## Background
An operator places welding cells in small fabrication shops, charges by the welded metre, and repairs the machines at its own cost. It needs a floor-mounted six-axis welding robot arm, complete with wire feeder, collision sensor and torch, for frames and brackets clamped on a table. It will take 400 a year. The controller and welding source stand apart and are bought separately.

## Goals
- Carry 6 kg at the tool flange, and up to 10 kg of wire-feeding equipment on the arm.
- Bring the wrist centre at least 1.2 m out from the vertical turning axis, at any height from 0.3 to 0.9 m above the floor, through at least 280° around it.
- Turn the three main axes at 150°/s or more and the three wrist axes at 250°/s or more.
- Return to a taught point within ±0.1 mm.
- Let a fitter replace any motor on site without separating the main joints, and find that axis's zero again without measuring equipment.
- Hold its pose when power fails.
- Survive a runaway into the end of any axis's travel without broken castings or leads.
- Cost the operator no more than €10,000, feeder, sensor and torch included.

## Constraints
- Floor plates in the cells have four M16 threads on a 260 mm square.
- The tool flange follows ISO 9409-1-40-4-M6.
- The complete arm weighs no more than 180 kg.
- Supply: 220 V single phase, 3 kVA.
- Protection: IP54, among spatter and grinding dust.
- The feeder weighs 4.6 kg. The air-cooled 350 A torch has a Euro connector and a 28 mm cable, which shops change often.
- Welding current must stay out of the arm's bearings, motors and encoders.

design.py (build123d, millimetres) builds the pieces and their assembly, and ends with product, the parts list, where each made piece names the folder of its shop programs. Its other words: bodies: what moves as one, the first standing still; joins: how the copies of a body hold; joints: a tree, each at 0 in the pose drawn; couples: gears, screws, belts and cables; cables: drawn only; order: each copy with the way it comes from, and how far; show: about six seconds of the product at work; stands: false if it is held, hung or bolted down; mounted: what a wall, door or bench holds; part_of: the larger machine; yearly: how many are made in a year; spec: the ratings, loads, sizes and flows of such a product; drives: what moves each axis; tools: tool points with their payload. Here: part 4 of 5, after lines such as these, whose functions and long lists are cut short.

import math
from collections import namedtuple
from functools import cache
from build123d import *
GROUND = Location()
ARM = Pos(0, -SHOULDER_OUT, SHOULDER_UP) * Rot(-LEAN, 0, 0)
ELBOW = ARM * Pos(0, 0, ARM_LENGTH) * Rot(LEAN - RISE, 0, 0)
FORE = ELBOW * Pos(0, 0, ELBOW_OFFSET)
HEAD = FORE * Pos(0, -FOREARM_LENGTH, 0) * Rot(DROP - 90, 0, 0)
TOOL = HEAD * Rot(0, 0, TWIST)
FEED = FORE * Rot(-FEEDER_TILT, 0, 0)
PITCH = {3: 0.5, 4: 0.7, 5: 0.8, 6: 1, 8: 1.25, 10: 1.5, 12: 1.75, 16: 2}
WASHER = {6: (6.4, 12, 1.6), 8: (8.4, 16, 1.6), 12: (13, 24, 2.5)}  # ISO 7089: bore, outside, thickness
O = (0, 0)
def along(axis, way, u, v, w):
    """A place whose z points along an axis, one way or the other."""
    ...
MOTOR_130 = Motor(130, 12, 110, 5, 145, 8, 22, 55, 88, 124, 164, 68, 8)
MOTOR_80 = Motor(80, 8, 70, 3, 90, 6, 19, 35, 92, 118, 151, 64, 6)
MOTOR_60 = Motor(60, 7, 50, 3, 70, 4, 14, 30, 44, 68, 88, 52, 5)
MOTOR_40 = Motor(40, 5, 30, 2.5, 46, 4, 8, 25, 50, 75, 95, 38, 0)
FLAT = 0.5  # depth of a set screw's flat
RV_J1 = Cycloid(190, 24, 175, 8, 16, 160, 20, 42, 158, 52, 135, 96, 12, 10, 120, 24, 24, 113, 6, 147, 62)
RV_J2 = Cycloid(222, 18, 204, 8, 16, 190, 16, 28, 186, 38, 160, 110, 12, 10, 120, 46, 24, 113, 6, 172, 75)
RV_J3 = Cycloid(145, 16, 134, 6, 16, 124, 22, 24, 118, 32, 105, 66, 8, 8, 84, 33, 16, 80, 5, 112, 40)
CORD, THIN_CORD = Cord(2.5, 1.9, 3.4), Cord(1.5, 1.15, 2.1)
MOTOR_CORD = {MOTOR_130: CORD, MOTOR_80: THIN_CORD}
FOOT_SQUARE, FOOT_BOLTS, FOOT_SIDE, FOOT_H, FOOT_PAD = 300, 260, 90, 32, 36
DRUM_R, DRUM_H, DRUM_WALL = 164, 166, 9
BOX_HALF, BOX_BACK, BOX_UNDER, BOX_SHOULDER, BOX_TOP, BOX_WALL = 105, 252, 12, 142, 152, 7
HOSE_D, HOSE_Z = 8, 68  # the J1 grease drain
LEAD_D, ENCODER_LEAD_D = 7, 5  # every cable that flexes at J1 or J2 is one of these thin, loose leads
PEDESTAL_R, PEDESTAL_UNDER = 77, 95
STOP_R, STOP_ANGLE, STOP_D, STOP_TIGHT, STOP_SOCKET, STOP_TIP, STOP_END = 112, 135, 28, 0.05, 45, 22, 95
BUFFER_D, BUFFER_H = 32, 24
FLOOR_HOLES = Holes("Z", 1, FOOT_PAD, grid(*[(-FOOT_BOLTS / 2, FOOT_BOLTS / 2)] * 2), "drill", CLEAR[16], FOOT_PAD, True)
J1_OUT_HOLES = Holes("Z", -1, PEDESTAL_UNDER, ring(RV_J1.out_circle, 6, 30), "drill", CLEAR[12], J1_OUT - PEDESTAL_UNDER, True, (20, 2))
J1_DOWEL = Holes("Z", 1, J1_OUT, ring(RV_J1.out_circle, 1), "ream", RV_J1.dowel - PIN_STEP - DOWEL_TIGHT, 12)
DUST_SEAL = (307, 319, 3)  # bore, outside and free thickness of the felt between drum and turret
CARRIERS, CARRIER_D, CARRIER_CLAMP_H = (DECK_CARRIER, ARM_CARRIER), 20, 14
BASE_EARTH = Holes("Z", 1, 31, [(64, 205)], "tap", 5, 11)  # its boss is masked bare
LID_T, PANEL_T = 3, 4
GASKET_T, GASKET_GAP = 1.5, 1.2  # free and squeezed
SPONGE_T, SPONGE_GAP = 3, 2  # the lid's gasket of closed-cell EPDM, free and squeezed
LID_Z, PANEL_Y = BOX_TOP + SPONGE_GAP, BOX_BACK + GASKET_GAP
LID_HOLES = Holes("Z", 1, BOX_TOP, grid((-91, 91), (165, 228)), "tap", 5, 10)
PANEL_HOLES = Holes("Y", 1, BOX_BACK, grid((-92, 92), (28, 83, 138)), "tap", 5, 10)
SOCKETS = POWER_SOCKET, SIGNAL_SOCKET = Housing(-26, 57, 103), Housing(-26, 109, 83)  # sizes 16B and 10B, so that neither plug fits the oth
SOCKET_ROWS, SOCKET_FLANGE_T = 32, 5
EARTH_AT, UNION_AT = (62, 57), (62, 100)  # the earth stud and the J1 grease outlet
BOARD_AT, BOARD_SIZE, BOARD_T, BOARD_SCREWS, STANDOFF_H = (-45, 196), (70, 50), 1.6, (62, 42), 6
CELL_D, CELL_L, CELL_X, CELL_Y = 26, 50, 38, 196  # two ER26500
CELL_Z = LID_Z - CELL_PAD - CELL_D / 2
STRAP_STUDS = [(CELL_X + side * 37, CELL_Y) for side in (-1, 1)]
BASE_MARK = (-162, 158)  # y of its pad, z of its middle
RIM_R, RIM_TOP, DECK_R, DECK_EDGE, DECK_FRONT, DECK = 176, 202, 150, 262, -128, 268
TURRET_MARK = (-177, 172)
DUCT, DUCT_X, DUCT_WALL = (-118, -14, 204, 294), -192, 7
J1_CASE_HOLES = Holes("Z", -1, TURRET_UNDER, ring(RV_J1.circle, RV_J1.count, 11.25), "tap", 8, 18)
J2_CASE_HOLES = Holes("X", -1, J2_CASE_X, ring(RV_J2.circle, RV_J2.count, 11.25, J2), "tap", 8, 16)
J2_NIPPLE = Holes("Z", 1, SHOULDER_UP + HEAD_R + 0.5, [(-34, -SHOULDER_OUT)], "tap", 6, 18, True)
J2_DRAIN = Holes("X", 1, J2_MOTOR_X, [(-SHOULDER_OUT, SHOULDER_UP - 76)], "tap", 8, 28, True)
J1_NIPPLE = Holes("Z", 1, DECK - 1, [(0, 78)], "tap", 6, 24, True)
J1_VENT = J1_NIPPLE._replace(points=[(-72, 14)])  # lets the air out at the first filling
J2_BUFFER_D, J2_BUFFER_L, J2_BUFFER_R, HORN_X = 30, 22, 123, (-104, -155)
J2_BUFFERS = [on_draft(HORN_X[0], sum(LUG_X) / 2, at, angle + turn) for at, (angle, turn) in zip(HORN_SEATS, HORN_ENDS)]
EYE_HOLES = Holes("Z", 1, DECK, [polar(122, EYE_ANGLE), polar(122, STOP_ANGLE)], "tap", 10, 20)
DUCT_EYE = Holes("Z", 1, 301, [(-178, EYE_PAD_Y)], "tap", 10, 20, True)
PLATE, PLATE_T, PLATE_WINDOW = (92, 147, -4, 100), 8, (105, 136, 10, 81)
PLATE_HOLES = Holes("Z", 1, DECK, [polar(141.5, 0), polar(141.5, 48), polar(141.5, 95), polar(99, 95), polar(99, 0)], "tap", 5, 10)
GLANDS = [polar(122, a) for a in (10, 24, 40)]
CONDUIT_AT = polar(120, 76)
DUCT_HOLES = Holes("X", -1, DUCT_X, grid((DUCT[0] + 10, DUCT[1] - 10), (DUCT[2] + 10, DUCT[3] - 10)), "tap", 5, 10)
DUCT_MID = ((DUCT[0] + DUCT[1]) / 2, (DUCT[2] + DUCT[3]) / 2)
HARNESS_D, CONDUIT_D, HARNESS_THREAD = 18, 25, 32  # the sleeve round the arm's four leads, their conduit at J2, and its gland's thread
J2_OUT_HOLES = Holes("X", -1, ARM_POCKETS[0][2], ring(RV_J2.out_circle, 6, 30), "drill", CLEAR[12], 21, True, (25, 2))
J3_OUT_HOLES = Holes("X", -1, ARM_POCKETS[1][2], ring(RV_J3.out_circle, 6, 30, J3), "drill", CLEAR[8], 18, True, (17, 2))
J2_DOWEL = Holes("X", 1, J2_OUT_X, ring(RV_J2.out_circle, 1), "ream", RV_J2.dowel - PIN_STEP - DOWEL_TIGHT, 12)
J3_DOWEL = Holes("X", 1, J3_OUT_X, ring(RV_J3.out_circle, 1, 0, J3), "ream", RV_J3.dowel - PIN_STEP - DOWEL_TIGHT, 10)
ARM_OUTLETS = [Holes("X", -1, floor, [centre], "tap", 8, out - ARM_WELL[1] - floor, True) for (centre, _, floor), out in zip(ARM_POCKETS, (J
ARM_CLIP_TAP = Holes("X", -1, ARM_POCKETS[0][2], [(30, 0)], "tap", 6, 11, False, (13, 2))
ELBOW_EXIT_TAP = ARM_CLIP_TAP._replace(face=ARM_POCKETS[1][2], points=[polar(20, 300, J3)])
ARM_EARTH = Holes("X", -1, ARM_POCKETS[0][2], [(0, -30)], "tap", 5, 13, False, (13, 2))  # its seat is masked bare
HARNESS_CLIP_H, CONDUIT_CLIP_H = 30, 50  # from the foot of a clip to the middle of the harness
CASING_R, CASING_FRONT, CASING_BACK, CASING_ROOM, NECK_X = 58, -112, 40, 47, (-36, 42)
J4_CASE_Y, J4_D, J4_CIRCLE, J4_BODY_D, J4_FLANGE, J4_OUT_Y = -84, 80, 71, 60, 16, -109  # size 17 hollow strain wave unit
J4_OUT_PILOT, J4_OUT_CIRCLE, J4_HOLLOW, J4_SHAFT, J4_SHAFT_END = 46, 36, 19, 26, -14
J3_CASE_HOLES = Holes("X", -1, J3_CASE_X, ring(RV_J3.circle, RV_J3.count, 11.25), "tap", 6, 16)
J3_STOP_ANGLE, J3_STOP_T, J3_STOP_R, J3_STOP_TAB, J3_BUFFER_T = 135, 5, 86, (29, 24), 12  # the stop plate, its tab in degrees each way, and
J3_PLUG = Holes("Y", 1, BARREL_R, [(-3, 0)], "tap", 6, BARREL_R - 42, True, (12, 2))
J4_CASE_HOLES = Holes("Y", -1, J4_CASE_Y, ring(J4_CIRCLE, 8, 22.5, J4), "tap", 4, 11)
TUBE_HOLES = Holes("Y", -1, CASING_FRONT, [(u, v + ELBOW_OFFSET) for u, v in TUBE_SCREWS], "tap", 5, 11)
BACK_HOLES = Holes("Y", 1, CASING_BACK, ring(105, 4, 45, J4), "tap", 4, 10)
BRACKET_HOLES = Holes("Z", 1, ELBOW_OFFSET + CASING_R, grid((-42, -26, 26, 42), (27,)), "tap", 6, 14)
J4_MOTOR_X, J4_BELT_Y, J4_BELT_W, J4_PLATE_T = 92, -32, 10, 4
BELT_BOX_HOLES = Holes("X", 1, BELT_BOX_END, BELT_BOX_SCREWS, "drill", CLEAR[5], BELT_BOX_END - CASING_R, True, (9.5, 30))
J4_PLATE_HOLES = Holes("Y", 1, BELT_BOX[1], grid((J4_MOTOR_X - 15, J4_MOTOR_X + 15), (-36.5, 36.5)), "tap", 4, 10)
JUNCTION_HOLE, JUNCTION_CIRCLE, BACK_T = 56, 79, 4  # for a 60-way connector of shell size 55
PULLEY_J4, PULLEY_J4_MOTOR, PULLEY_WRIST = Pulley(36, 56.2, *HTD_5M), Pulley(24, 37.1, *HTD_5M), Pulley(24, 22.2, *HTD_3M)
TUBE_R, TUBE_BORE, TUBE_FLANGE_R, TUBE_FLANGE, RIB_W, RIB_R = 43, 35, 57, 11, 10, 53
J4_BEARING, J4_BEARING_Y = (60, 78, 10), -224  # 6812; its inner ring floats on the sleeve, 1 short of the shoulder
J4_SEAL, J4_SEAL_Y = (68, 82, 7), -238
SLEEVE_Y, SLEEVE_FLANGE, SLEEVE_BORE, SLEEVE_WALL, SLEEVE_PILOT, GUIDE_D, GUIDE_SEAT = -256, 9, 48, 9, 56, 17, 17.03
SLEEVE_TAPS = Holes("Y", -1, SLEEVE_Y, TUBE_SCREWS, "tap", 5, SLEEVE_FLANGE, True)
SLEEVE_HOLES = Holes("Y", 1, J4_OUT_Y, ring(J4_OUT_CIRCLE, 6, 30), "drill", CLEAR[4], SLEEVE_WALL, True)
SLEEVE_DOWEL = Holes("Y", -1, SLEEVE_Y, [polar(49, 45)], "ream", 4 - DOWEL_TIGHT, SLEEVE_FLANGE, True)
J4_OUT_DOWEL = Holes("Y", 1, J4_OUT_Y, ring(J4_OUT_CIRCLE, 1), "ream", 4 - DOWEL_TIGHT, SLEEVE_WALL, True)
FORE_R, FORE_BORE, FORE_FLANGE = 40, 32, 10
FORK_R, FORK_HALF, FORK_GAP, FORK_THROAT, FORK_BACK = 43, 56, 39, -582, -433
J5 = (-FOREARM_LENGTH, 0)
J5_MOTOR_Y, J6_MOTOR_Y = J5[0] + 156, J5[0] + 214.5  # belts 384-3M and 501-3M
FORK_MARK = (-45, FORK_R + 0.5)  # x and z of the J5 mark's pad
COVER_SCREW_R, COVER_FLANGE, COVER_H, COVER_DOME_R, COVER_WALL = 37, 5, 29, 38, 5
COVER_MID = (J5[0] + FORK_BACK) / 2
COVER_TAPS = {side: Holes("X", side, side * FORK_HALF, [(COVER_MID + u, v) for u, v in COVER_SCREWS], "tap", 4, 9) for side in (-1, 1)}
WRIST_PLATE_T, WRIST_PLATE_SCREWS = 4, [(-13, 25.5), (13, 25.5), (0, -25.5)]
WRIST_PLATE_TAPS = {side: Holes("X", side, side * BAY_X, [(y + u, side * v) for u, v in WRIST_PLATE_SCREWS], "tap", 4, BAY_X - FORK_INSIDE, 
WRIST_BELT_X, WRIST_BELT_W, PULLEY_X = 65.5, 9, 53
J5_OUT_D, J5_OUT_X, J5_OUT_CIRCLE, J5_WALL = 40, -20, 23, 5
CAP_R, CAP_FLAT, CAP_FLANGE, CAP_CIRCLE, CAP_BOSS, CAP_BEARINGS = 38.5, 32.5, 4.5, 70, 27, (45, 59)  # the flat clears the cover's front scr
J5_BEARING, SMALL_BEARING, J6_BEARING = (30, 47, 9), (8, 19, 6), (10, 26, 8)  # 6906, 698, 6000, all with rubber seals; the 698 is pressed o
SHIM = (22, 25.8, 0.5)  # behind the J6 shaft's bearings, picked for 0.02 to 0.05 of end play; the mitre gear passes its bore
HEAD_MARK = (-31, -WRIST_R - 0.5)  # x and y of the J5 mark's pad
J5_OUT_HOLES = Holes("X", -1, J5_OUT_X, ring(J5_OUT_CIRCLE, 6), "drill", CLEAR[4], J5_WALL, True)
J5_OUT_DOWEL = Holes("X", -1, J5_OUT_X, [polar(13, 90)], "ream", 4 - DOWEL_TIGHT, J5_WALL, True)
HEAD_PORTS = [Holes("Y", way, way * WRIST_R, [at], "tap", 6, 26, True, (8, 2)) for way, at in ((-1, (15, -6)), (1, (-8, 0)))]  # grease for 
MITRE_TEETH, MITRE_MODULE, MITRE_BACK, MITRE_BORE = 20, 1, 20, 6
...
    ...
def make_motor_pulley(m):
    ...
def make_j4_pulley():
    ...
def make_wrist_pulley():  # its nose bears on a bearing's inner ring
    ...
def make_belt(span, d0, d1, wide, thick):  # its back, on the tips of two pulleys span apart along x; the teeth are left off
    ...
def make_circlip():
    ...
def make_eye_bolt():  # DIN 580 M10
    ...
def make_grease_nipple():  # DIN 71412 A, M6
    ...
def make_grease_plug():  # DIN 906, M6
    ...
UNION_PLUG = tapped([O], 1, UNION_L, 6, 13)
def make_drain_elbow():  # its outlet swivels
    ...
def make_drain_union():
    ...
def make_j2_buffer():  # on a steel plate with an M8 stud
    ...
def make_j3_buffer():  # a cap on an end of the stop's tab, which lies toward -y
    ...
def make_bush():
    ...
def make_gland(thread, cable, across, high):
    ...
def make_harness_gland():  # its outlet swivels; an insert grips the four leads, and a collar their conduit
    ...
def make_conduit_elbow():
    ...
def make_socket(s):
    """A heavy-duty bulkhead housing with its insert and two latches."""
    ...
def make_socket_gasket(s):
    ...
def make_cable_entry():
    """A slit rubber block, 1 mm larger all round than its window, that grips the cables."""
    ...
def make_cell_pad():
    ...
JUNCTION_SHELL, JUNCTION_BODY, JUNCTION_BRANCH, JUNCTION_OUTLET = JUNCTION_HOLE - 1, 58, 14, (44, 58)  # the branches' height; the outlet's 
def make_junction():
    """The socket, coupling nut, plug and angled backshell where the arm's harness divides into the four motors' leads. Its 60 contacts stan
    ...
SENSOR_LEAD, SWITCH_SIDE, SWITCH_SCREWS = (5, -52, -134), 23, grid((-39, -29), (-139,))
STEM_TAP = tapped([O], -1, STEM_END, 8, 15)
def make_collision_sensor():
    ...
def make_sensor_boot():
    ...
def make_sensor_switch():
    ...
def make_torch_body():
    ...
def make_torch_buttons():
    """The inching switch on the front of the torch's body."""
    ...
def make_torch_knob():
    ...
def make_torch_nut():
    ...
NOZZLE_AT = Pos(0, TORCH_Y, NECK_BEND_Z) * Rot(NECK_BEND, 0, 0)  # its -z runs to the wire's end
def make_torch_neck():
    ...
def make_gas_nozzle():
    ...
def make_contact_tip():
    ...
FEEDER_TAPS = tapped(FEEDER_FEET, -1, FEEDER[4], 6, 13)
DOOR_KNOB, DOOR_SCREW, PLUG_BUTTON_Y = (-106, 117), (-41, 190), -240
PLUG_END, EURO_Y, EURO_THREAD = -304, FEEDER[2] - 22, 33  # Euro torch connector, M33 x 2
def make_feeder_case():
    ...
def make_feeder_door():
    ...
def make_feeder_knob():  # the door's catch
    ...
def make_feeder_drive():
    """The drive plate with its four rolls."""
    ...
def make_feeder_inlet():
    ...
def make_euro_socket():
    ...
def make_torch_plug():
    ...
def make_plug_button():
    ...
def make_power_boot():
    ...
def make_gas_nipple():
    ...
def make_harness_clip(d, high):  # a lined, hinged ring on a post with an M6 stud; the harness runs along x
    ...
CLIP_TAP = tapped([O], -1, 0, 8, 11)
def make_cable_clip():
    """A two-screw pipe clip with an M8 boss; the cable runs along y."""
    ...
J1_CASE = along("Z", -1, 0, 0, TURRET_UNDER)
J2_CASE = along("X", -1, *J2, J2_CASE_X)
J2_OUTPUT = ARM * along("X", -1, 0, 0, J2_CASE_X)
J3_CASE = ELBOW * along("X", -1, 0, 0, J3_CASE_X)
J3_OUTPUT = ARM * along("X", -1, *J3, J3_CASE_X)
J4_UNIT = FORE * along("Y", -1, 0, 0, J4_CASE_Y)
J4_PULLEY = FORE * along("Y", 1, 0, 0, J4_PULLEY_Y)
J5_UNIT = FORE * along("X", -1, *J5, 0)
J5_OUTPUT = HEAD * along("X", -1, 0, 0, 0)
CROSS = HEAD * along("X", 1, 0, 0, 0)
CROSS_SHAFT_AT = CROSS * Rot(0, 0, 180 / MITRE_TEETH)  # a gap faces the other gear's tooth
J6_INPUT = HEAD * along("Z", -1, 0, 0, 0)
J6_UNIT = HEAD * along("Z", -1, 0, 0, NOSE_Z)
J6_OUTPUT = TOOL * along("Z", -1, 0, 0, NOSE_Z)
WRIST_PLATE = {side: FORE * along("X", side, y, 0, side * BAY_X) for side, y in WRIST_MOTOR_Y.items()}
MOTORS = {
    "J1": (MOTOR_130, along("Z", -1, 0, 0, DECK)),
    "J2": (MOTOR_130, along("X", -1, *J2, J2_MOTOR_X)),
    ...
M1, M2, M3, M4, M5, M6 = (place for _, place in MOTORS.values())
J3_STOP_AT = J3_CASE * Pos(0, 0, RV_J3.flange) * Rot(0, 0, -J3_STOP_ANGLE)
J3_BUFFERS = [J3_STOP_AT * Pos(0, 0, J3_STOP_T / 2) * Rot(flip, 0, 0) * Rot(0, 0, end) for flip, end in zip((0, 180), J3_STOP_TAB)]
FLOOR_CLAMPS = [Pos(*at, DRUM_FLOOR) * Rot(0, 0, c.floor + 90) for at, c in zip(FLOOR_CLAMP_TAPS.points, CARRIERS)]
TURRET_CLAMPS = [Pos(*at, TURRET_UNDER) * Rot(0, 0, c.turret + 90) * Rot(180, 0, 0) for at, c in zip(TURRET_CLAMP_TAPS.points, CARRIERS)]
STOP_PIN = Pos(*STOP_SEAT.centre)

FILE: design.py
J5_PULLEY = J5_UNIT * Pos(0, 0, J5_SHAFT_END) * Rot(180, 0, 0)
DRAIN_ELBOW = Pos(0, 0, PEDESTAL_UNDER) * Rot(0, 0, 90) * Rot(180, 0, 0)
UNION = along("Y", 1, *UNION_AT, UNION_TAP.face)
J5_MARKS = [FORE * Pos(FORK_MARK[0], J5[0], FORK_MARK[1]) * Rot(0, 0, 90), HEAD * along("Y", -1, HEAD_MARK[0], 0, HEAD_MARK[1]) * Rot(0, 0, 90)]
WRIST_MARK, FLANGE_MARK = (frame * along("Y", -1, 0, z, 0) * Rot(0, -mark_angle(r) / 2, 0) for frame, z, r in zip((HEAD, TOOL), J6_MARK_Z, (J6_BODY_R, FLANGE_D / 2)))
BOARD = Pos(*BOARD_AT, LID_Z - STANDOFF_H) * Rot(180, 0, 0)
PANEL_OUT = PANEL_Y + PANEL_T
SOCKET_BACK = PANEL_OUT + GASKET_GAP - 16
DUCT_GLAND = along("X", -1, *DUCT_MID, DUCT_X - PANEL_T)
CONDUIT = Pos(*CONDUIT_AT, DECK + PLATE_T) * Rot(0, 0, -50)
JUNCTION = FORE * along("Y", 1, 0, 0, CASING_BACK + BACK_T)
CLIP = FEED * strip_place(STAY, 2, STAY.holes[-1][1], STAY_X, STAY.thick)
HUB_CLIP = ARM * along("X", -1, *ARM_CLIP_TAP.points[0], ARM_CLIP_TAP.face + ARM_CLIP_TAP.sink[1]) * Rot(0, 0, 170)
EXIT_CLIP = ARM * along("X", -1, *ELBOW_EXIT_TAP.points[0], ELBOW_EXIT_TAP.face + ELBOW_EXIT_TAP.sink[1]) * Rot(0, 0, -90)

ELBOW_CLIP = FEED * Pos(*ELBOW_CLIP_AT, FEEDER[4] - FOOT_T) * Rot(0, 0, 15)
KNOB = TOOL * Pos(0, TORCH_Y, -246) * Rot(0, 0, -28)


def seats(frame, holes, lift=0.0, pick=slice(None)):
    """Where screw heads bear: on the holes' face or in their counterbores, lifted by what they clamp."""
    face = holes.face + holes.way * (lift - (holes.sink[1] if holes.sink else 0))
    return [frame * along(holes.axis, holes.way, *p, face) for p in holes.points[pick]]


def j3_case_seats(on_stop):
    step = 360 / RV_J3.count
    under = [abs(step * (k + 0.5) - J3_STOP_ANGLE) < 2 * step for k in range(RV_J3.count)]
    return [place for place, u in zip(seats(ELBOW, J3_CASE_HOLES, RV_J3.flange + J3_STOP_T * on_stop), under) if u == on_stop]


def strip_seats(frame, strip, holes, below):
    return [frame * strip_place(strip, leg, s, x, 0 if below else strip.thick) * Rot(180 * below, 0, 0) for leg, s, x, _ in holes]


def on_shaft(frame, holes, shaft_r, length):
    """A set screw whose tip bears on a shaft at that radius."""
    return [frame * along(holes.axis, holes.way, *holes.points[0], holes.way * (shaft_r + length))]


def motor_seats(joint):
    m, place = MOTORS[joint]
    return [place * along("Z", -1, *p, -m.flange) for p in motor_bolts(m)]


BUSHES = strip_seats(FORE, BRACKET, BRACKET.holes[-4:], True)

# Each set of screws: size, the body that carries it, its places.
# All go in with medium thread locker, which also seals those that pass a wall; the reducers' cap screws are class 12.9.
SCREWS = {
    "J1 output": ("M12x40", "base", seats(GROUND, J1_OUT_HOLES)),
    "lid": ("B5x12", "base", seats(GROUND, LID_HOLES, SPONGE_GAP + LID_T)),
    "panel": ("M5x12", "base", seats(GROUND, PANEL_HOLES, GASKET_GAP + PANEL_T)),
    "sockets": ("M4x12", "base", seats(GROUND, SOCKET_TAPS, GASKET_GAP + SOCKET_FLANGE_T)),
    "earth": ("M6x16", "base", [along("Y", -1, *EARTH_AT, PANEL_Y)]),
    "base earth": ("M5x10", "base", seats(GROUND, BASE_EARTH)),
    "J1 outlet": ("M6x12", "base", seats(UNION, UNION_PLUG)),
    "board": ("M3x6", "base", [BOARD * Pos(*p, BOARD_T) for p in board_screws()]),
    "J1 case": ("M8x40", "turret", seats(GROUND, J1_CASE_HOLES, RV_J1.flange)),
    "J1 vent": ("M6x12", "turret", seats(GROUND, J1_VENT)),
    "J1 motor": ("M8x25", "turret", motor_seats("J1")),
    "J1 gear": ("M6x70", "J1 rotor", [M1 * Pos(0, 0, RV_J1.gear_l)]),
    "J2 case": ("M8x30", "turret", seats(GROUND, J2_CASE_HOLES, RV_J2.flange)),
    "J2 motor": ("M8x25", "turret", motor_seats("J2")),
    "J2 gear": ("M6x70", "J2 rotor", [M2 * Pos(0, 0, RV_J2.gear_l)]),
    "J2 drain": ("M8x10", "turret", seats(GROUND, J2_DRAIN)),
    "gland plate": ("M5x16", "turret", seats(GROUND, PLATE_HOLES, PLATE_T)),
    "duct": ("M5x10", "turret", seats(GROUND, DUCT_HOLES, PANEL_T)),
    "J2 output": ("M12x40", "lower arm", seats(ARM, J2_OUT_HOLES, WASHER[12][2])),
    "J3 output": ("M8x30", "lower arm", seats(ARM, J3_OUT_HOLES, WASHER[8][2])),
    "grease outlets": ("M8x10", "lower arm", [place for h in ARM_OUTLETS for place in seats(ARM, h)]),
    "arm earth": ("M5x10", "lower arm", seats(ARM, ARM_EARTH)),
    "J3 case": ("M6x30", "elbow", j3_case_seats(False)),
    "J3 stop": ("M6x35", "elbow", j3_case_seats(True)),
    "J3 motor": ("M6x20", "elbow", motor_seats("J3")),
    "J3 gear": ("M5x55", "J3 rotor", [M3 * Pos(0, 0, RV_J3.gear_l)]),
    "J4 case": ("M4x25", "elbow", seats(ELBOW, J4_CASE_HOLES, J4_FLANGE)),
    "tube": ("M5x20", "elbow", seats(ELBOW, TUBE_HOLES, TUBE_FLANGE)),
    "belt box": ("M5x50", "elbow", seats(FORE, BELT_BOX_HOLES)),
    "J4 plate": ("M4x12", "elbow", seats(FORE, J4_PLATE_HOLES, J4_PLATE_T)),
    "J4 motor": ("M4x12", "elbow", motor_seats("J4")),
    "J4 motor pulley": ("S4x6", "J4 rotor", on_shaft(M4, motor_pulley_sizes(MOTOR_60)[3], MOTOR_60.shaft / 2 + 0.4 * MOTOR_60.key, 6)),
    "J4 cover": ("M3x6", "elbow", seats(FORE, HOOD_HOLES)),
    "J4 cover side": ("A4x8", "elbow", seats(FORE, HOOD_TAB_HOLE)),
    "J4 pulley": ("S5x8", "J4 input", on_shaft(J4_PULLEY, J4_PULLEY_GRIP, J4_SHAFT / 2 - FLAT, 8)),
    "elbow cover": ("M4x10", "elbow", seats(ELBOW, BACK_HOLES, BACK_T)),
    "junction": ("M4x8", "elbow", seats(ELBOW, JUNCTION_TAPS, 4)),
    "bracket": ("M6x16", "elbow", seats(ELBOW, BRACKET_HOLES, BRACKET.thick)),
    "feeder": ("B6x25", "elbow", [place * Pos(0, 0, BUSH_COLLAR[1]) for place in BUSHES]),
    "stay": ("M6x12", "elbow", strip_seats(FEED, STAY, STAY.holes[:2], False)),
    "clip": ("M8x16", "elbow", strip_seats(FEED, STAY, STAY.holes[2:], True)),
    "sleeve": ("M4x16", "forearm", seats(FORE, SLEEVE_HOLES._replace(way=-1, face=J4_OUT_Y - SLEEVE_WALL))),
    "forearm": ("M5x16", "forearm", seats(FORE, SLEEVE_TAPS, FORE_FLANGE)),
    "J5 case": ("M3x12", "forearm", seats(J5_UNIT, CAP_CASE_HOLES)),
    "J5 cap": ("M3x12", "forearm", seats(J5_UNIT, CAP_HOLES)),
    "J5 motor": ("M4x10", "forearm", motor_seats("J5")),
    "J6 motor": ("M4x10", "forearm", motor_seats("J6")),
    "J5 plate": ("M4x12", "forearm", seats(FORE, WRIST_PLATE_TAPS[-1], WRIST_PLATE_T)),
    "J6 plate": ("M4x12", "forearm", seats(FORE, WRIST_PLATE_TAPS[1], WRIST_PLATE_T)),
    "right cover": ("A4x12", "forearm", seats(FORE, COVER_TAPS[-1], COVER_FLANGE)),
    "left cover": ("A4x12", "forearm", seats(FORE, COVER_TAPS[1], COVER_FLANGE)),
    "J5 motor pulley": ("S3x5", "J5 rotor", on_shaft(M5, motor_pulley_sizes(MOTOR_40)[3], 4 - FLAT, 5)),
    "J6 motor pulley": ("S3x5", "J6 rotor", on_shaft(M6, motor_pulley_sizes(MOTOR_40)[3], 4 - FLAT, 5)),
    "J5 pulley": ("S3x5", "J5 input", on_shaft(J5_PULLEY, WRIST_PULLEY_GRIP, 4 - FLAT, 5)),
    "J5 wave generator": ("S3x3", "J5 input", on_shaft(J5_UNIT, J5_WAVE_GRIP, 4 - FLAT, 3)),
    "J6 wave generator": ("M3x10", "J6 input", [J6_UNIT * Pos(0, 0, J6_WAVE_HUB[1])]),
    "J6 pulley": ("S3x5", "J6 cross shaft", on_shaft(CROSS_SHAFT_AT * Pos(0, 0, PULLEY_X), WRIST_PULLEY_GRIP, 4 - FLAT, 5)),
    "cross gear": ("S3x5", "J6 cross shaft", on_shaft(CROSS_SHAFT_AT, MITRE_GRIP, MITRE_BORE / 2 - FLAT, 5)),
    "J6 gear": ("S3x5", "J6 input", on_shaft(J6_INPUT, MITRE_GRIP, MITRE_BORE / 2 - FLAT, 5)),
    "J5 output": ("M4x12", "wrist head", seats(HEAD, J5_OUT_HOLES._replace(way=1, face=J5_OUT_X + J5_WALL))),
    "journal": ("M3x10", "wrist head", seats(CROSS, JOURNAL_HOLES)),
    "J6 case": ("M4x16", "wrist head", seats(HEAD, J6_CASE_HOLES, J6_FLANGE)),
    "flange": ("M4x12", "tool", seats(TOOL, FLANGE_HOLES)),
    "adapter": ("M6x16", "tool", seats(TOOL, ADAPTER_HOLES, WASHER[6][2])),
    "sensor": ("M5x50", "tool", seats(TOOL, SENSOR_HOLES)),
    "stem": ("M8x25", "tool", [TOOL * along("Z", -1, 0, 0, HOLDER_UNDER)]),
    "stem flat": ("S6x8", "tool", on_shaft(TOOL, STEM_GRIP, STEM_D / 2 - 1, 8)),
    "holder": ("M5x35", "tool", seats(TOOL, HOLDER_HOLES)),
    "clamp": ("M5x20", "tool", seats(TOOL, CLAMP_HOLE)),
}
SCREW_KINDS = {"M": ("Screw", "ISO4762", "blackened steel"), "A": ("Cover screw", "ISO4762", "stainless steel"), "B": ("Button screw", "ISO7380", "blackened steel"), "S": ("Set screw", "ISO4026", "blackened steel")}


def screw_name(size):
    return f"{SCREW_KINDS[size[0]][0]} M{size[1:]}"


def screws(size):
    screw = make_screw(size.replace("A", "M"))
    return [place * screw for kind, _, places in SCREWS.values() if kind == size for place in places]


def fast(*sets):
    """The names of the copies in these sets of screws."""
    names, counts = {}, {}
    for key, (size, _, places) in SCREWS.items():
        first = counts.get(size, 0)
        names[key], counts[size] = [f"{screw_name(size)}-{first + k + 1}" for k in range(len(places))], first + len(places)
    return [name for key in sets for name in names[key]]


SMALL_BEARINGS = [J5_UNIT * Pos(0, 0, z) for z in (CAP_BEARINGS[0], CAP_BEARINGS[1] - SMALL_BEARING[2])] + [CROSS * Pos(0, 0, z) for z in (SHAFT_SEAT, PULLEY_X - SMALL_BEARING[2])]
J6_BEARINGS = [J6_INPUT * Pos(0, 0, z) for z in (SHAFT_SEAT, J6_SHAFT[0][3][1])]
J4_BEARING_AT = FORE * along("Y", -1, 0, 0, J4_BEARING_Y)


def case_ring(frame, rv):
    return frame * Pos(0, 0, CORD.deep / 2 - rv.pilot_l) * make_o_ring(rv.case_ring)


def output_ring(frame, rv):
    return frame * Pos(0, 0, rv.out_z - CORD.deep / 2) * make_o_ring(rv.out_ring)


def motor_ring(joint):
    m, place = MOTORS[joint]
    return place * Pos(0, 0, MOTOR_CORD[m].deep / 2) * make_o_ring(m.pilot, MOTOR_CORD[m])


if __name__ == "__main__":
    stator, brake, encoder, rotor = ({m: make(m) for m in (MOTOR_130, MOTOR_80, MOTOR_60, MOTOR_40)} for make in (make_motor_stator, make_motor_brake, make_motor_encoder, make_motor_rotor))
    cover, plate, pulley, small_pulley, mitre = make_wrist_cover(), make_wrist_motor_plate(), make_wrist_pulley(), make_motor_pulley(MOTOR_40), make_mitre_gear()
    assembly = Compound(children=[
        GROUND * make_base(),  # Base-1
        *[place * make_floor_bolt() for place in seats(GROUND, FLOOR_HOLES)],  # Floor bolt
        *[place * make_zero_mark() for place in [along("Y", -1, 0, z, y) for y, z in (BASE_MARK, TURRET_MARK)] + J5_MARKS],  # Zero mark
        Pos(0, 0, DRUM_H) * make_tube(*DUST_SEAL),  # J1 dust seal-1
        *[place * make_harness_clip(CARRIER_D, CARRIER_CLAMP_H) for place in FLOOR_CLAMPS + TURRET_CLAMPS],  # Carrier clamp
        DRAIN_ELBOW * make_drain_elbow(),  # Drain elbow-1
        UNION * make_drain_union(),  # Drain union-1
        GROUND * make_cable_entry(),  # Cable entry-1
        Pos(0, 0, BOX_TOP) * make_lid_gasket(),  # Lid gasket-1
        along("Y", -1, 0, 0, BOX_BACK + GASKET_T) * make_panel_gasket(),  # Panel gasket-1
        GROUND * make_box_lid(),  # Box lid-1
        GROUND * make_connector_panel(),  # Connector panel-1
        along("Y", 1, *POWER_SOCKET[:2], PANEL_OUT) * make_socket_gasket(POWER_SOCKET),  # Socket gasket-1
        along("Y", 1, *SIGNAL_SOCKET[:2], PANEL_OUT) * make_socket_gasket(SIGNAL_SOCKET),  # Signal socket gasket-1
        along("Y", 1, *POWER_SOCKET[:2], PANEL_OUT + GASKET_GAP) * make_socket(POWER_SOCKET),  # Socket-1
        along("Y", 1, *SIGNAL_SOCKET[:2], PANEL_OUT + GASKET_GAP) * make_socket(SIGNAL_SOCKET),  # Signal socket-1
        along("Y", 1, *EARTH_AT, PANEL_OUT) * make_nut(6, 10, 5.2),  # Earth nut-1
        *[Pos(*at, LID_Z - STANDOFF_H) * make_tube(3, 5, STANDOFF_H) for at in board_screws(BOARD_AT)],  # Standoff
        BOARD * make_battery_board(),  # Battery board-1
        *[along("Y", 1, CELL_X + side * CELL_D / 2, CELL_Z, CELL_Y - CELL_L / 2) * make_tube(0, CELL_D, CELL_L) for side in (-1, 1)],  # Backup cell
        Pos(CELL_X, CELL_Y, LID_Z) * make_cell_pad(),  # Cell pad-1
        Pos(CELL_X, CELL_Y, LID_Z) * Rot(0, 0, 90) * make_battery_strap(),  # Battery strap-1
        *[Pos(*at, LID_Z) * make_stud(4, 6) for at in STRAP_STUDS],  # Strap stud
        *[along("Z", -1, *at, LID_Z - STRAP.thick) * make_nut(4, 7, 3.2) for at in STRAP_STUDS],  # Nut M4
        J1_CASE * make_cycloid_case(RV_J1),  # J1 reducer case-1
        J1_CASE * make_cycloid_output(RV_J1, MOTOR_130),  # J1 reducer output-1
        M1 * make_input_gear(RV_J1, MOTOR_130),  # J1 input gear-1
        case_ring(J1_CASE, RV_J1),  # J1 case O-ring-1
        output_ring(J1_CASE, RV_J1),  # J1 output O-ring-1
        *[place * Pos(0, 0, -10) * make_diamond_pin(10, 20) for place in seats(GROUND, J1_DOWEL) + seats(ARM, J2_DOWEL)],  # Dowel 10x20
        GROUND * make_turret(),  # Turret-1
        STOP_PIN * make_j1_stop_pin(),  # J1 stop pin-1
        STOP_PIN * Pos(0, 0, STOP_END) * make_tube(STOP_TIP + 0.1, BUFFER_D, BUFFER_H),  # Buffer ring-1
        *[place * stator[MOTOR_130] for place in (M1, M2)],  # Motor 1500 W stator
        *[place * brake[MOTOR_130] for place in (M1, M2)],  # Motor 1500 W brake
        *[place * encoder[MOTOR_130] for place in (M1, M2)],  # Motor 1500 W encoder
        *[place * rotor[MOTOR_130] for place in (M1, M2)],  # Motor 1500 W rotor
        *[place * seat * make_screw_head(8) for place in (M1, M2) for seat in motor_screw_seats(MOTOR_130)],  # Motor 1500 W screw
        *[motor_ring(joint) for joint in ("J1", "J2")],  # Large motor O-ring
        GROUND * make_gland_plate(),  # Gland plate-1
        *[Pos(*at, DECK + PLATE_T) * make_gland(16, ENCODER_LEAD_D, 19, 24) for at in GLANDS[:2]],  # Encoder gland
        Pos(*GLANDS[2], DECK + PLATE_T) * make_gland(16, LEAD_D, 19, 24),  # Cable gland-1
        CONDUIT * make_conduit_elbow(),  # Conduit elbow-1
        *[place * make_eye_bolt() for place in seats(GROUND, EYE_HOLES) + seats(GROUND, DUCT_EYE)],  # Lifting eye
        *[place * make_grease_nipple() for place in seats(GROUND, J1_NIPPLE) + seats(GROUND, J2_NIPPLE) + seats(ELBOW, J3_PLUG)],  # Grease nipple
        GROUND * make_duct_cover(),  # Duct cover-1
        DUCT_GLAND * make_harness_gland(),  # Harness gland-1
        DUCT_GLAND * Pos(0, 0, -PANEL_T - 6) * make_nut(HARNESS_THREAD, 41, 6),  # Gland nut-1
        J2_CASE * make_cycloid_case(RV_J2),  # J2 reducer case-1
        J2_OUTPUT * make_cycloid_output(RV_J2, MOTOR_130),  # J2 reducer output-1
        M2 * make_input_gear(RV_J2, MOTOR_130),  # J2 input gear-1
        case_ring(J2_CASE, RV_J2),  # J2 case O-ring-1
        output_ring(J2_OUTPUT, RV_J2),  # J2 output O-ring-1
        *[place * make_j2_buffer() for place in J2_BUFFERS],  # J2 buffer
        ARM * make_lower_arm(),  # Lower arm-1
        *[place * make_tube(*WASHER[12]) for place in seats(ARM, J2_OUT_HOLES)],  # Washer M12
        *[place * make_tube(*WASHER[8]) for place in seats(ARM, J3_OUT_HOLES)],  # Washer M8
        HUB_CLIP * make_harness_clip(CONDUIT_D, CONDUIT_CLIP_H),  # Conduit clip-1
        *[place * make_harness_clip(HARNESS_D, HARNESS_CLIP_H) for place in (EXIT_CLIP, ELBOW_CLIP)],  # Harness clip
        seats(ARM, J3_DOWEL)[0] * Pos(0, 0, -8) * make_diamond_pin(8, 16),  # Dowel 8x16-1
        J3_CASE * make_cycloid_case(RV_J3),  # J3 reducer case-1
        J3_OUTPUT * make_cycloid_output(RV_J3, MOTOR_80),  # J3 reducer output-1
        M3 * make_input_gear(RV_J3, MOTOR_80),  # J3 input gear-1
        case_ring(J3_CASE, RV_J3),  # J3 case O-ring-1
        output_ring(J3_OUTPUT, RV_J3),  # J3 output O-ring-1
        J3_STOP_AT * make_j3_stop(),  # J3 stop-1
        *[place * make_j3_buffer() for place in J3_BUFFERS],  # J3 buffer
        ELBOW * make_elbow_housing(),  # Elbow housing-1
        M3 * stator[MOTOR_80],  # Motor 750 W stator-1
        M3 * brake[MOTOR_80],  # Motor 750 W brake-1
        M3 * encoder[MOTOR_80],  # Motor 750 W encoder-1
        M3 * rotor[MOTOR_80],  # Motor 750 W rotor-1
        *[M3 * along("Z", -1, *at, -MOTOR_80.brake) * make_screw_head(5) for at in SHIELD_SCREWS],  # Motor 750 W screw
        motor_ring("J3"),  # Small motor O-ring-1
        J4_UNIT * make_j4_circular_spline(),  # J4 circular spline-1
        J4_UNIT * make_j4_flexspline(),  # J4 flexspline-1

        J4_UNIT * make_j4_wave_generator(),  # J4 wave generator-1
        J4_PULLEY * make_j4_pulley(),  # J4 pulley-1
        FORE * make_belt_box(),  # Belt box-1
        FORE * make_j4_motor_plate(),  # J4 motor plate-1
        FORE * make_j4_motor_cover(),  # J4 motor cover-1
        M4 * stator[MOTOR_60],  # Motor 200 W stator-1
        M4 * brake[MOTOR_60],  # Motor 200 W brake-1
        M4 * encoder[MOTOR_60],  # Motor 200 W encoder-1
        M4 * rotor[MOTOR_60],  # Motor 200 W rotor-1
        M4 * make_motor_pulley(MOTOR_60),  # J4 motor pulley-1
        FORE * along("Y", 1, 0, 0, J4_BELT_Y) * make_belt(J4_MOTOR_X, PULLEY_J4.d, PULLEY_J4_MOTOR.d, J4_BELT_W, 1.7),  # J4 belt-1
        ELBOW * make_elbow_cover(),  # Elbow cover-1
        JUNCTION * make_junction(),  # Harness junction-1
        FORE * make_j4_tube(),  # J4 tube-1
        J4_BEARING_AT * make_bearing_ring(J4_BEARING, True),  # Bearing 6812 outer-1
        J4_BEARING_AT * make_bearing_ring(J4_BEARING, False),  # Bearing 6812 inner-1
        FORE * along("Y", -1, 0, 0, J4_SEAL_Y) * make_lip_seal(),  # J4 lip seal-1
        FORE * make_j4_sleeve(),  # J4 sleeve-1
        FORE * make_cable_guide(),  # Cable guide-1
        seats(FORE, SLEEVE_DOWEL)[0] * Pos(0, 0, -8) * make_dowel(4, 12),  # Dowel 4x12-1
        *[place * Pos(0, 0, -5) * make_dowel(4, 10) for place in seats(FORE, J4_OUT_DOWEL) + seats(HEAD, J5_OUT_DOWEL) + seats(TOOL, J6_OUT_DOWEL)],  # Dowel 4x10
        FORE * make_forearm(),  # Forearm-1
        *[FORE * along("X", side, COVER_MID, 0, side * FORK_HALF) * cover for side in (-1, 1)],  # Wrist cover
        *[place * plate for place in WRIST_PLATE.values()],  # Wrist motor plate
        *[place * stator[MOTOR_40] for place in (M5, M6)],  # Motor 100 W stator
        *[place * brake[MOTOR_40] for place in (M5, M6)],  # Motor 100 W brake
        *[place * encoder[MOTOR_40] for place in (M5, M6)],  # Motor 100 W encoder
        *[place * rotor[MOTOR_40] for place in (M5, M6)],  # Motor 100 W rotor
        *[place * small_pulley for place in (M5, M6)],  # Wrist motor pulley
        *[place * pulley for place in (J5_PULLEY, CROSS_SHAFT_AT * Pos(0, 0, PULLEY_X))],  # Wrist pulley
        J5_UNIT * Pos(0, 0, CAP_BEARINGS[1]) * make_tube(J5_SHIM[0] + 0.1, *J5_SHIM[1:]),  # J5 shim-1
        FORE * along("X", 1, *J5, -WRIST_BELT_X) * make_belt(J5_MOTOR_Y - J5[0], PULLEY_WRIST.d, PULLEY_WRIST.d, WRIST_BELT_W, 1.2),  # J5 belt-1
        FORE * along("X", 1, *J5, WRIST_BELT_X) * make_belt(J6_MOTOR_Y - J5[0], PULLEY_WRIST.d, PULLEY_WRIST.d, WRIST_BELT_W, 1.2),  # J6 belt-1
        J5_UNIT * make_j5_circular_spline(),  # J5 circular spline-1
        J5_OUTPUT * make_j5_flexspline(),  # J5 flexspline-1
        J5_UNIT * make_j5_wave_generator(),  # J5 wave generator-1
        J5_UNIT * make_j5_bearing_cap(),  # J5 bearing cap-1
        J5_UNIT * make_j5_shaft(),  # J5 shaft-1
        *[place * make_bearing_ring(SMALL_BEARING, True) for place in SMALL_BEARINGS],  # Bearing 698 outer
        *[place * make_bearing_ring(SMALL_BEARING, False) for place in SMALL_BEARINGS],  # Bearing 698 inner
        HEAD * make_wrist_head(),  # Wrist head-1
        *[place * make_grease_plug() for h in HEAD_PORTS for place in seats(HEAD, h)],  # Grease plug
        CROSS * make_j5_journal(),  # J5 journal-1
        CROSS * Pos(0, 0, FORK_GAP) * make_bearing_ring(J5_BEARING, True),  # Bearing 6906 outer-1
        CROSS * Pos(0, 0, FORK_GAP) * make_bearing_ring(J5_BEARING, False),  # Bearing 6906 inner-1
        CROSS * Pos(0, 0, CLIP_GROOVE[1]) * make_circlip(),  # Circlip-1
        CROSS_SHAFT_AT * make_cross_shaft(),  # Cross shaft-1
        *[place * mitre for place in (CROSS_SHAFT_AT, J6_INPUT)],  # Mitre gear
        J6_INPUT * make_j6_shaft(),  # J6 shaft-1
        J6_INPUT * Pos(0, 0, SHAFT_SEAT - SHIM[2]) * make_tube(*SHIM),  # J6 shim-1
        *[place * make_bearing_ring(J6_BEARING, True) for place in J6_BEARINGS],  # Bearing 6000 outer
        *[place * make_bearing_ring(J6_BEARING, False) for place in J6_BEARINGS],  # Bearing 6000 inner
        J6_UNIT * make_j6_circular_spline(),  # J6 circular spline-1
        J6_OUTPUT * make_j6_flexspline(),  # J6 flexspline-1
        J6_UNIT * make_j6_wave_generator(),  # J6 wave generator-1
        TOOL * make_tool_flange(),  # Tool flange-1
        WRIST_MARK * make_wrist_mark(),  # Wrist mark-1
        FLANGE_MARK * make_flange_mark(),  # Flange mark-1
        seats(TOOL, FLANGE_DOWEL)[0] * Pos(0, 0, -8) * make_dowel(6, 12),  # Dowel 6x12-1
        TOOL * make_insulating_adapter(),  # Insulating adapter-1
        *[place * Pos(0, 0, -INSERT_TAPS.depth) * make_tube(5, INSERT_TAPS.d, INSERT_TAPS.depth) for place in seats(TOOL, INSERT_TAPS)],  # Thread insert
        *[place * make_tube(*WASHER[6]) for place in seats(TOOL, ADAPTER_HOLES)],  # Washer M6
        TOOL * make_collision_sensor(),  # Collision sensor-1
        TOOL * make_sensor_boot(),  # Sensor boot-1
        TOOL * make_sensor_switch(),  # Sensor switch-1
        *[TOOL * along("X", 1, *at, SWITCH_SIDE) * make_screw_head(5) for at in SWITCH_SCREWS],  # Sensor switch screw
        TOOL * make_torch_holder(),  # Torch holder-1
        TOOL * make_torch_clamp(),  # Torch clamp-1
        TOOL * make_torch_body(),  # Torch body-1
        TOOL * make_torch_buttons(),  # Torch switch-1
        KNOB * make_torch_knob(),  # Torch knob-1
        TOOL * make_torch_nut(),  # Torch nut-1
        TOOL * make_torch_neck(),  # Torch neck-1
        TOOL * NOZZLE_AT * make_gas_nozzle(),  # Gas nozzle-1
        TOOL * NOZZLE_AT * make_contact_tip(),  # Contact tip-1
        FORE * make_feeder_bracket(),  # Feeder bracket-1
        *[place * make_bush() for place in BUSHES],  # Insulating bush
        *[FEED * Pos(*at, FEEDER[4] - FOOT_T) * make_tube(6.4, 24, FOOT_T) for at in FEEDER_FEET],  # Feeder foot
        FEED * make_feeder_case(),  # Feeder case-1
        FEED * make_feeder_door(),  # Feeder door-1
        FEED * make_feeder_knob(),  # Feeder knob-1
        FEED * along("X", 1, *DOOR_SCREW, FEEDER[1]) * make_screw_head(8),  # Feeder door screw-1
        FEED * make_feeder_drive(),  # Feeder rolls-1
        FEED * make_feeder_inlet(),  # Feeder inlet-1
        FEED * make_euro_socket(),  # Feeder socket-1
        FEED * make_power_boot(),  # Feeder terminal-1
        FEED * make_gas_nipple(),  # Feeder gas nipple-1
        FEED * make_torch_plug(),  # Torch plug-1
        FEED * Pos(EURO_AT[0], PLUG_BUTTON_Y, EURO_AT[1]) * Rot(0, -50, 0) * make_plug_button(),  # Torch plug button-1
        FEED * make_cable_stay(),  # Cable stay-1
        CLIP * make_cable_clip(),  # Cable clip-1
        *screws("M3x6"),  # Screw M3x6
        *screws("M3x10"),  # Screw M3x10
        *screws("M3x12"),  # Screw M3x12
        *screws("M4x8"),  # Screw M4x8
        *screws("M4x10"),  # Screw M4x10
        *screws("M4x12"),  # Screw M4x12
        *screws("M4x16"),  # Screw M4x16
        *screws("M4x25"),  # Screw M4x25
        *screws("M5x10"),  # Screw M5x10
        *screws("M5x12"),  # Screw M5x12
        *screws("M5x16"),  # Screw M5x16
        *screws("M5x20"),  # Screw M5x20
        *screws("M5x35"),  # Screw M5x35
        *screws("M5x50"),  # Screw M5x50
        *screws("M5x55"),  # Screw M5x55
        *screws("M6x12"),  # Screw M6x12
        *screws("M6x16"),  # Screw M6x16
        *screws("M6x20"),  # Screw M6x20
        *screws("M6x30"),  # Screw M6x30
        *screws("M6x35"),  # Screw M6x35
        *screws("M6x70"),  # Screw M6x70
        *screws("M8x10"),  # Screw M8x10
        *screws("M8x16"),  # Screw M8x16
        *screws("M8x25"),  # Screw M8x25
        *screws("M8x30"),  # Screw M8x30
        *screws("M8x40"),  # Screw M8x40
        *screws("M12x40"),  # Screw M12x40
        *screws("A4x8"),  # Cover screw M4x8
        *screws("A4x12"),  # Cover screw M4x12
        *screws("B5x12"),  # Button screw M5x12
        *screws("B6x25"),  # Button screw M6x25
        *screws("S3x3"),  # Set screw M3x3
        *screws("S3x5"),  # Set screw M3x5
        *screws("S4x6"),  # Set screw M4x6
        *screws("S5x8"),  # Set screw M5x8
        *screws("S6x8"),  # Set screw M6x8
    ])


# ================================================================ the product
WHITE, BLACK, STEEL = "#f1f1ee paint", "black paint", "steel"
X, Y, Z, BACK_X, BACK_Y, DOWN = (1, 0, 0), (0, 1, 0), (0, 0, 1), (-1, 0, 0), (0, -1, 0), (0, 0, -1)


def point(frame, at=(0, 0, 0)):
    return list((frame * Pos(*at)).position)


def heading(frame, way):
    return list(((frame * Pos(*way)).position - frame.position).normalized())


def made(material, finish, *names):
    return {name: {"folder": name.lower().replace(" ", "_"), "material": material, "finish": finish} for name in names}


def bought(what, finish=STEEL, grams=None, **more):
    return {"bought": what, "finish": finish, **({"grams": grams} if grams else {}), **more}


def servo(m, watts, rating, grams):
    what = f"AC servo motor {watts} W 220 V, {rating}, {m.frame} mm frame, with shaft seal, 24 V brake and 17-bit absolute encoder"
    shares = {"stator": (BLACK, 0.55), "brake": (BLACK, 0.2), "encoder": ("black plastic", 0.05), "rotor": (STEEL, 0.2)} | ({"screw": ("zinc steel", 0)} if m.frame > 60 else {})
    return {f"Motor {watts} W {part}": bought(what, finish, round(share * grams), **({"threads": threads(shaft_tap(m))} if part == "rotor" and m.frame > 60 else {})) for part, (finish, share) in shares.items()}


def cycloid(joint, rv, what, case, output, gear):
    return {f"{joint} reducer case": bought(what, WHITE, case), f"{joint} reducer output": bought(what, STEEL, output, threads=threads(output_taps(rv))), f"{joint} input gear": bought(what, STEEL, gear),
            f"{joint} case O-ring": o_ring(rv.case_ring), f"{joint} output O-ring": o_ring(rv.out_ring)}


def strain_wave(joint, what, grams, case_taps, output_taps, finish=STEEL, hub_taps=()):
    return {f"{joint} circular spline": bought(what, finish, grams[0], threads=threads(*case_taps)), f"{joint} flexspline": bought(what, STEEL, grams[1], threads=threads(output_taps)),
            f"{joint} wave generator": bought(what, STEEL, grams[2], threads=threads(*hub_taps))}


def o_ring(bore_d, cord=CORD):
    return bought(f"ORING {bore_d}x{cord.d}", "black rubber", material="rubber NBR")


def bearing(number, what):
    return {f"Bearing {number} {part}": bought(what) for part in ("outer", "inner")}


def euro_thread(is_male):
    return [{"male": is_male, "d": EURO_THREAD, "pitch": 2, "from": [EURO_AT[0], EURO_Y, EURO_AT[1]], "to": [EURO_AT[0], EURO_Y - 12, EURO_AT[1]]}]


def one(*names):
    return [name if name.rpartition("-")[2].isdigit() else f"{name}-1" for name in names]


def many(name, *numbers):
    return [f"{name}-{n}" for n in numbers]


def motor_case(watts, n=1):
    heads = {1500: len(motor_screw_seats(MOTOR_130)), 750: len(SHIELD_SCREWS)}.get(watts, 0)
    return [f"Motor {watts} W {part}-{n}" for part in ("stator", "brake", "encoder")] + many(f"Motor {watts} W screw", *range(heads * (n - 1) + 1, heads * n + 1))


def motor(watts, n=1):
    return motor_case(watts, n) + [f"Motor {watts} W rotor-{n}"]


def rings(number, n=1):
    return [f"Bearing {number} {part}-{n}" for part in ("outer", "inner")]


FEEDER_UNIT, SENSOR_UNIT, TORCH_UNIT = "four-roll MIG feeder unit 24 V 80 W", "torch collision sensor, 24 V break contact", "air-cooled robot MIG torch 350 A with Euro plug"
FEEDER_PARTS = one("Feeder case", "Feeder door", "Feeder knob", "Feeder door screw", "Feeder rolls", "Feeder socket", "Feeder terminal", "Feeder gas nipple")
SENSOR_PARTS, PLUG_PARTS = one("Collision sensor", "Sensor switch") + many("Sensor switch screw", 1, 2), one("Torch plug", "Torch plug button")
INSERTS, FEEDER_BUSHES = many("Thread insert", 1, 2, 3, 4), many("Insulating bush", 1, 2, 3, 4)
TORCH_PARTS = one("Torch body", "Torch switch", "Torch knob")
ADAPTER_WASHERS, J2_WASHERS, J3_WASHERS = (many(f"Washer M{d}", *range(1, count + 1)) for d, count in ((6, 4), (12, 6), (8, 6)))
DECK_GLANDS = one("Cable gland") + many("Encoder gland", 1, 2)
NECK_PARTS = one("Torch nut", "Torch neck", "Gas nozzle", "Contact tip")
J4_PARTS, J5_PARTS, J6_PARTS = (one(f"{j} circular spline", f"{j} flexspline", f"{j} wave generator") for j in ("J4", "J5", "J6"))

PIECES = {
    **made("ductile iron", WHITE, "Base", "Turret"),
    **made("aluminium A356", WHITE, "Lower arm", "Elbow housing", "J4 tube", "Forearm", "Wrist cover", "Wrist head"),
    **made("mild steel S235", BLACK, "Box lid", "Connector panel", "Gland plate", "J4 motor plate", "Elbow cover", "Feeder bracket"),
    **made("structural steel S355", BLACK, "Cable stay"),
    **made("mild steel S235", WHITE, "Duct cover"),
    **made("structural steel S355", WHITE, "J3 stop"),
    **made("structural steel S355", "blackened steel", "J1 stop pin"),
    **made("mild steel S235", "zinc steel", "Battery strap", "Wrist motor plate"),
    **made("steel C45", WHITE, "J4 sleeve"),
    **made("steel C45", "blackened steel", "J5 journal", "J5 shaft", "Cross shaft", "J6 shaft", "Tool flange"),
    **made("aluminium 6061-T6", "aluminium", "J5 bearing cap", "Cable guide", "Torch holder", "Torch clamp"),
    **made("aluminium 6061-T6", BLACK, "Belt box"),
    **made("ABS V0", "black plastic", "J4 motor cover"),
    **made("stainless steel 304", "stainless steel", "Zero mark", "Wrist mark", "Flange mark"),
    **made("phenolic laminate", "black plastic", "Insulating adapter"),
    **made("FR4", "green plastic", "Battery board"),
    **made("rubber NBR", "black rubber", "Panel gasket"),
    **made("foam", "black foam", "Lid gasket"),
    **servo(MOTOR_130, 1500, "7.16 N m, 3000 rpm at most", 7900), **servo(MOTOR_80, 750, "2.39 N m, 4500 rpm at most", 3100),
    **servo(MOTOR_60, 200, "0.64 N m, 6000 rpm at most", 1150), **servo(MOTOR_40, 100, "0.32 N m, 6000 rpm at most", 620),
    **cycloid("J1", RV_J1, "cycloidal reducer size 40E, 105:1, 412 N m", 3900, 5400, 420),
    **cycloid("J2", RV_J2, "cycloidal reducer size 80E, 101:1, 784 N m", 4600, 8500, 420),
    **cycloid("J3", RV_J3, "cycloidal reducer size 20E, 121:1, 167 N m", 1700, 3000, 160),
    **strain_wave("J4", "hollow strain wave reducer size 17, 50:1, with crossed roller bearing", (540, 280, 180), [], J4_OUT_TAPS),
    **strain_wave("J5", "flat strain wave reducer size 17, 100:1, with crossed roller bearing, 62 x 26.5", (270, 145, 45), [J5_CASE_TAPS], J5_OUT_TAPS, hub_taps=[J5_WAVE_GRIP]),
    **strain_wave("J6", "strain wave reducer size 14, 50:1, with crossed roller bearing", (330, 160, 60), [], J6_OUT_TAPS, WHITE),
    "Large motor O-ring": o_ring(MOTOR_130.pilot), "Small motor O-ring": o_ring(MOTOR_80.pilot, THIN_CORD),
    **bearing(6812, "ball bearing 6812-2RS 60x78x10"), **bearing(6906, "ball bearing 6906-2RS 30x47x9"), **bearing(698, "ball bearing 698-2RS C3 8x19x6"), **bearing(6000, "BEARING 6000"),
    "J4 lip seal": bought("lip seal 68x82x7", "black rubber", 18, material="rubber NBR"),
    "Circlip": bought("circlip DIN 471 30x1.5", "blackened steel", material="spring steel"),
    "Mitre gear": bought("hardened mitre gear, module 1, 20 teeth, bore 6", "blackened steel", 18, threads=threads(MITRE_GRIP)),
    "J4 motor pulley": bought("flanged HTD timing pulley 24-5M, bore 14", "aluminium", 45, threads=threads(motor_pulley_sizes(MOTOR_60)[3])),
    "Wrist motor pulley": bought("flanged HTD timing pulley 24-3M, bore 8", "aluminium", 14, threads=threads(motor_pulley_sizes(MOTOR_40)[3])),
    "J4 pulley": bought("HTD timing pulley 36-5M, bore 26", "aluminium", 85, threads=threads(J4_PULLEY_GRIP)),
    "Wrist pulley": bought("HTD timing pulley 24-3M with hub, bore 8", "aluminium", 13, threads=threads(WRIST_PULLEY_GRIP)),
    "J5 shim": bought("shim ring {}x{}x{}".format(*J5_SHIM)), "J6 shim": bought("shim ring {}x{}x{}".format(*SHIM)),
    **{f"{joint} belt": bought(f"timing belt {size}", "black rubber", grams, material="rubber CR") for joint, size, grams in (("J4", "335-5M-10", 13), ("J5", "384-3M-9", 9), ("J6", "501-3M-9", 12))},
    **{f"Dowel {size}": bought(f"stepped diamond locating pin {size}, hardened and ground") for size in ("10x20", "8x16")},
    **{f"Dowel {size}": bought(f"ISO2338 {size}") for size in ("6x12", "4x12", "4x10")},
    "Socket": bought("heavy-duty connector 16B, combination insert 6 x 40 A and 36 x 10 A, 250 V, latching", "grey paint", 260),
    "Signal socket": bought("heavy-duty connector 10B, 42-pole 250 V 10 A, latching", "grey paint", 200),
    "Signal socket gasket": bought("flange gasket for a size 10B housing", "black rubber", 3, material="rubber NBR"),
    "Socket gasket": bought("flange gasket for a size 16B housing", "black rubber", 4, material="rubber NBR"),
    "Harness junction": bought(f"circular connector, shell size {JUNCTION_SHELL}, 60-pole 250 V 10 A, with angled backshell, branch outlets and a cord grip behind its socket", "black plastic", 340),
    "Floor bolt": bought("M16 socket head anchor screw, class 8.8", "blackened steel", hosted=True, threads=male(16, FOOT_PAD)),
    "Earth nut": bought("ISO4032 M6", "zinc steel"), "Nut M4": bought("ISO4032 M4", "zinc steel"), "Strap stud": bought("unflanged steel weld stud M4x6", threads=male(4, 6)),
    "Standoff": bought(f"steel weld bush 5x{STANDOFF_H}, tapped M3", threads=threads(tapped([O], -1, 0, 3, STANDOFF_H))),
    "Backup cell": bought("sleeved primary lithium cell ER26500 3.6 V with lead and plug", "blue plastic", 53),
    "Cell pad": bought("self-adhesive foam pad 48x50x3", "black foam", 1, material="foam"),
    "Cable entry": bought("slit multi-cable entry grommet 110x76", "black rubber", 170, material="rubber EPDM"),
    **{f"Washer M{d}": bought(f"ISO7089 M{d}", "zinc steel") for d in WASHER},
    "Buffer ring": bought(f"polyurethane bush {STOP_TIP}x{BUFFER_D}x{BUFFER_H}, 95 Shore A", "#c98a1c plastic", 12),
    "Harness clip": bought(f"rubber-lined stand-off cable clip {HARNESS_D} mm with M6 stud", "zinc steel", 28, threads=male(6, 7)),
    "Conduit clip": bought(f"rubber-lined stand-off conduit clip {CONDUIT_D} mm with M6 stud", "zinc steel", 42, threads=male(6, 7)),
    "Carrier clamp": bought(f"rubber-lined hinged clamp {CARRIER_D} mm with M6 stud", "zinc steel", 30, threads=male(6, 7)),
    "J1 dust seal": bought("self-adhesive oiled felt strip 6x3, 985 long", "grey felt", 5, material="felt"),
    "Drain elbow": bought(f"swivel elbow M8 for {HOSE_D} mm grease hose", "brass", 35, threads=male(8, 8)),
    "Drain union": bought(f"panel union M10 for {HOSE_D} mm grease hose, tapped M6", "brass", 25, threads=male(10, 8) + threads(UNION_PLUG)),
    "Grease plug": bought("hexagon socket pipe plug M6", WHITE, 1, threads=male(6, 6)),
    "J2 buffer": bought(f"polyurethane stop buffer {J2_BUFFER_D}x{J2_BUFFER_L}, 90 Shore A, on a steel plate with M8 stud", "#c98a1c plastic", 32, threads=male(8, 10)),
    "J3 buffer": bought(f"polyurethane edge buffer for {J3_STOP_T} mm plate, 90 Shore A, 16 wide, cut to 13", "white plastic", 5),
    "Insulating bush": bought(f"glass-fibre shoulder bush M6, {BUSH_D} across", "#e4e2cf plastic", 1),
    "Thread insert": bought("solid steel thread insert M5, M8 outside, 8 long", threads=[{"male": male_side, "d": d, "pitch": PITCH[d], "from": [0, 0, INSERT_TAPS.depth], "to": [0, 0, 0]} for male_side, d in ((True, 8), (False, 5))]),
    **{name: bought(f"cable gland M16x1.5 for a {d} mm lead", "chrome", 22, threads=male(16, 8, 1.5)) for name, d in (("Cable gland", LEAD_D), ("Encoder gland", ENCODER_LEAD_D))},
    "Conduit elbow": bought(f"elbow cable gland M16x1.5 with a sealing insert for a {LEAD_D} mm lead", "black plastic", 35, threads=male(16, 8, 1.5)),
    "Harness gland": bought(f"swivel elbow gland M{HARNESS_THREAD}x1.5 for {CONDUIT_D} mm conduit, with a sealing insert for four {LEAD_D} mm leads", "black plastic", 65, threads=male(HARNESS_THREAD, 11, 1.5)),
    "Gland nut": bought(f"gland lock nut M{HARNESS_THREAD}x1.5", "black plastic", 6, threads=[{"male": False, "d": HARNESS_THREAD, "pitch": 1.5, "from": [0, 0, 6], "to": [0, 0, 0]}]),
    "Lifting eye": bought("eye bolt DIN 580 M10", "zinc steel", 110, threads=male(10, 17)),
    "Grease nipple": bought("grease nipple DIN 71412 M6", "zinc steel", 3, threads=male(6, 5)),
    "Feeder foot": bought("glass-fibre spacer 24x6.4x8", "#e4e2cf plastic", 6),
    "Cable clip": bought("pipe clip 31 mm with M8 boss", "zinc steel", 70, threads=threads(CLIP_TAP)),
    "Feeder case": bought(FEEDER_UNIT, "#2c2d33 paint", 3100, threads=threads(FEEDER_TAPS)), "Feeder door": bought(FEEDER_UNIT, "#1c5cae paint", 350), "Feeder rolls": bought(FEEDER_UNIT, "#77787c paint", 900),
    "Feeder inlet": bought(FEEDER_UNIT, "black plastic", 70), "Feeder socket": bought(FEEDER_UNIT, "brass", 160, threads=euro_thread(True)), "Feeder terminal": bought(FEEDER_UNIT, "#d42010 plastic", 40),
    "Feeder gas nipple": bought(FEEDER_UNIT, "brass", 10), "Feeder knob": bought(FEEDER_UNIT, "black plastic", 4), "Feeder door screw": bought(FEEDER_UNIT, "zinc steel", 1),
    "Torch plug button": bought(TORCH_UNIT, "#d42010 plastic", 1),
    "Collision sensor": bought(SENSOR_UNIT, "aluminium", 620, threads=threads(STEM_TAP)), "Sensor boot": bought(SENSOR_UNIT, "black plastic", 20), "Sensor switch": bought(SENSOR_UNIT, "black plastic", 30),
    "Sensor switch screw": bought(SENSOR_UNIT, "zinc steel"),
    "Torch body": bought(TORCH_UNIT, "aluminium", 520), "Torch switch": bought(TORCH_UNIT, "dark grey plastic", 12), "Torch knob": bought(TORCH_UNIT, "black plastic", 2), "Torch nut": bought(TORCH_UNIT, "aluminium", 70),
    "Torch neck": bought(TORCH_UNIT, "chrome", 230), "Gas nozzle": bought(TORCH_UNIT, "chrome", 90), "Contact tip": bought(TORCH_UNIT, "copper", 25), "Torch plug": bought(TORCH_UNIT, "#25262b plastic", 260, threads=euro_thread(False)),
    **{screw_name(size): bought(f"{SCREW_KINDS[size[0]][1]} M{size[1:]}", SCREW_KINDS[size[0]][2]) for size, _, _ in SCREWS.values()},
}
for painted in ("M8x10", "M8x30", "M6x30", "M6x35", "M5x20", "M5x16", "M4x16"):
    PIECES[screw_name(painted)]["finish"] = WHITE
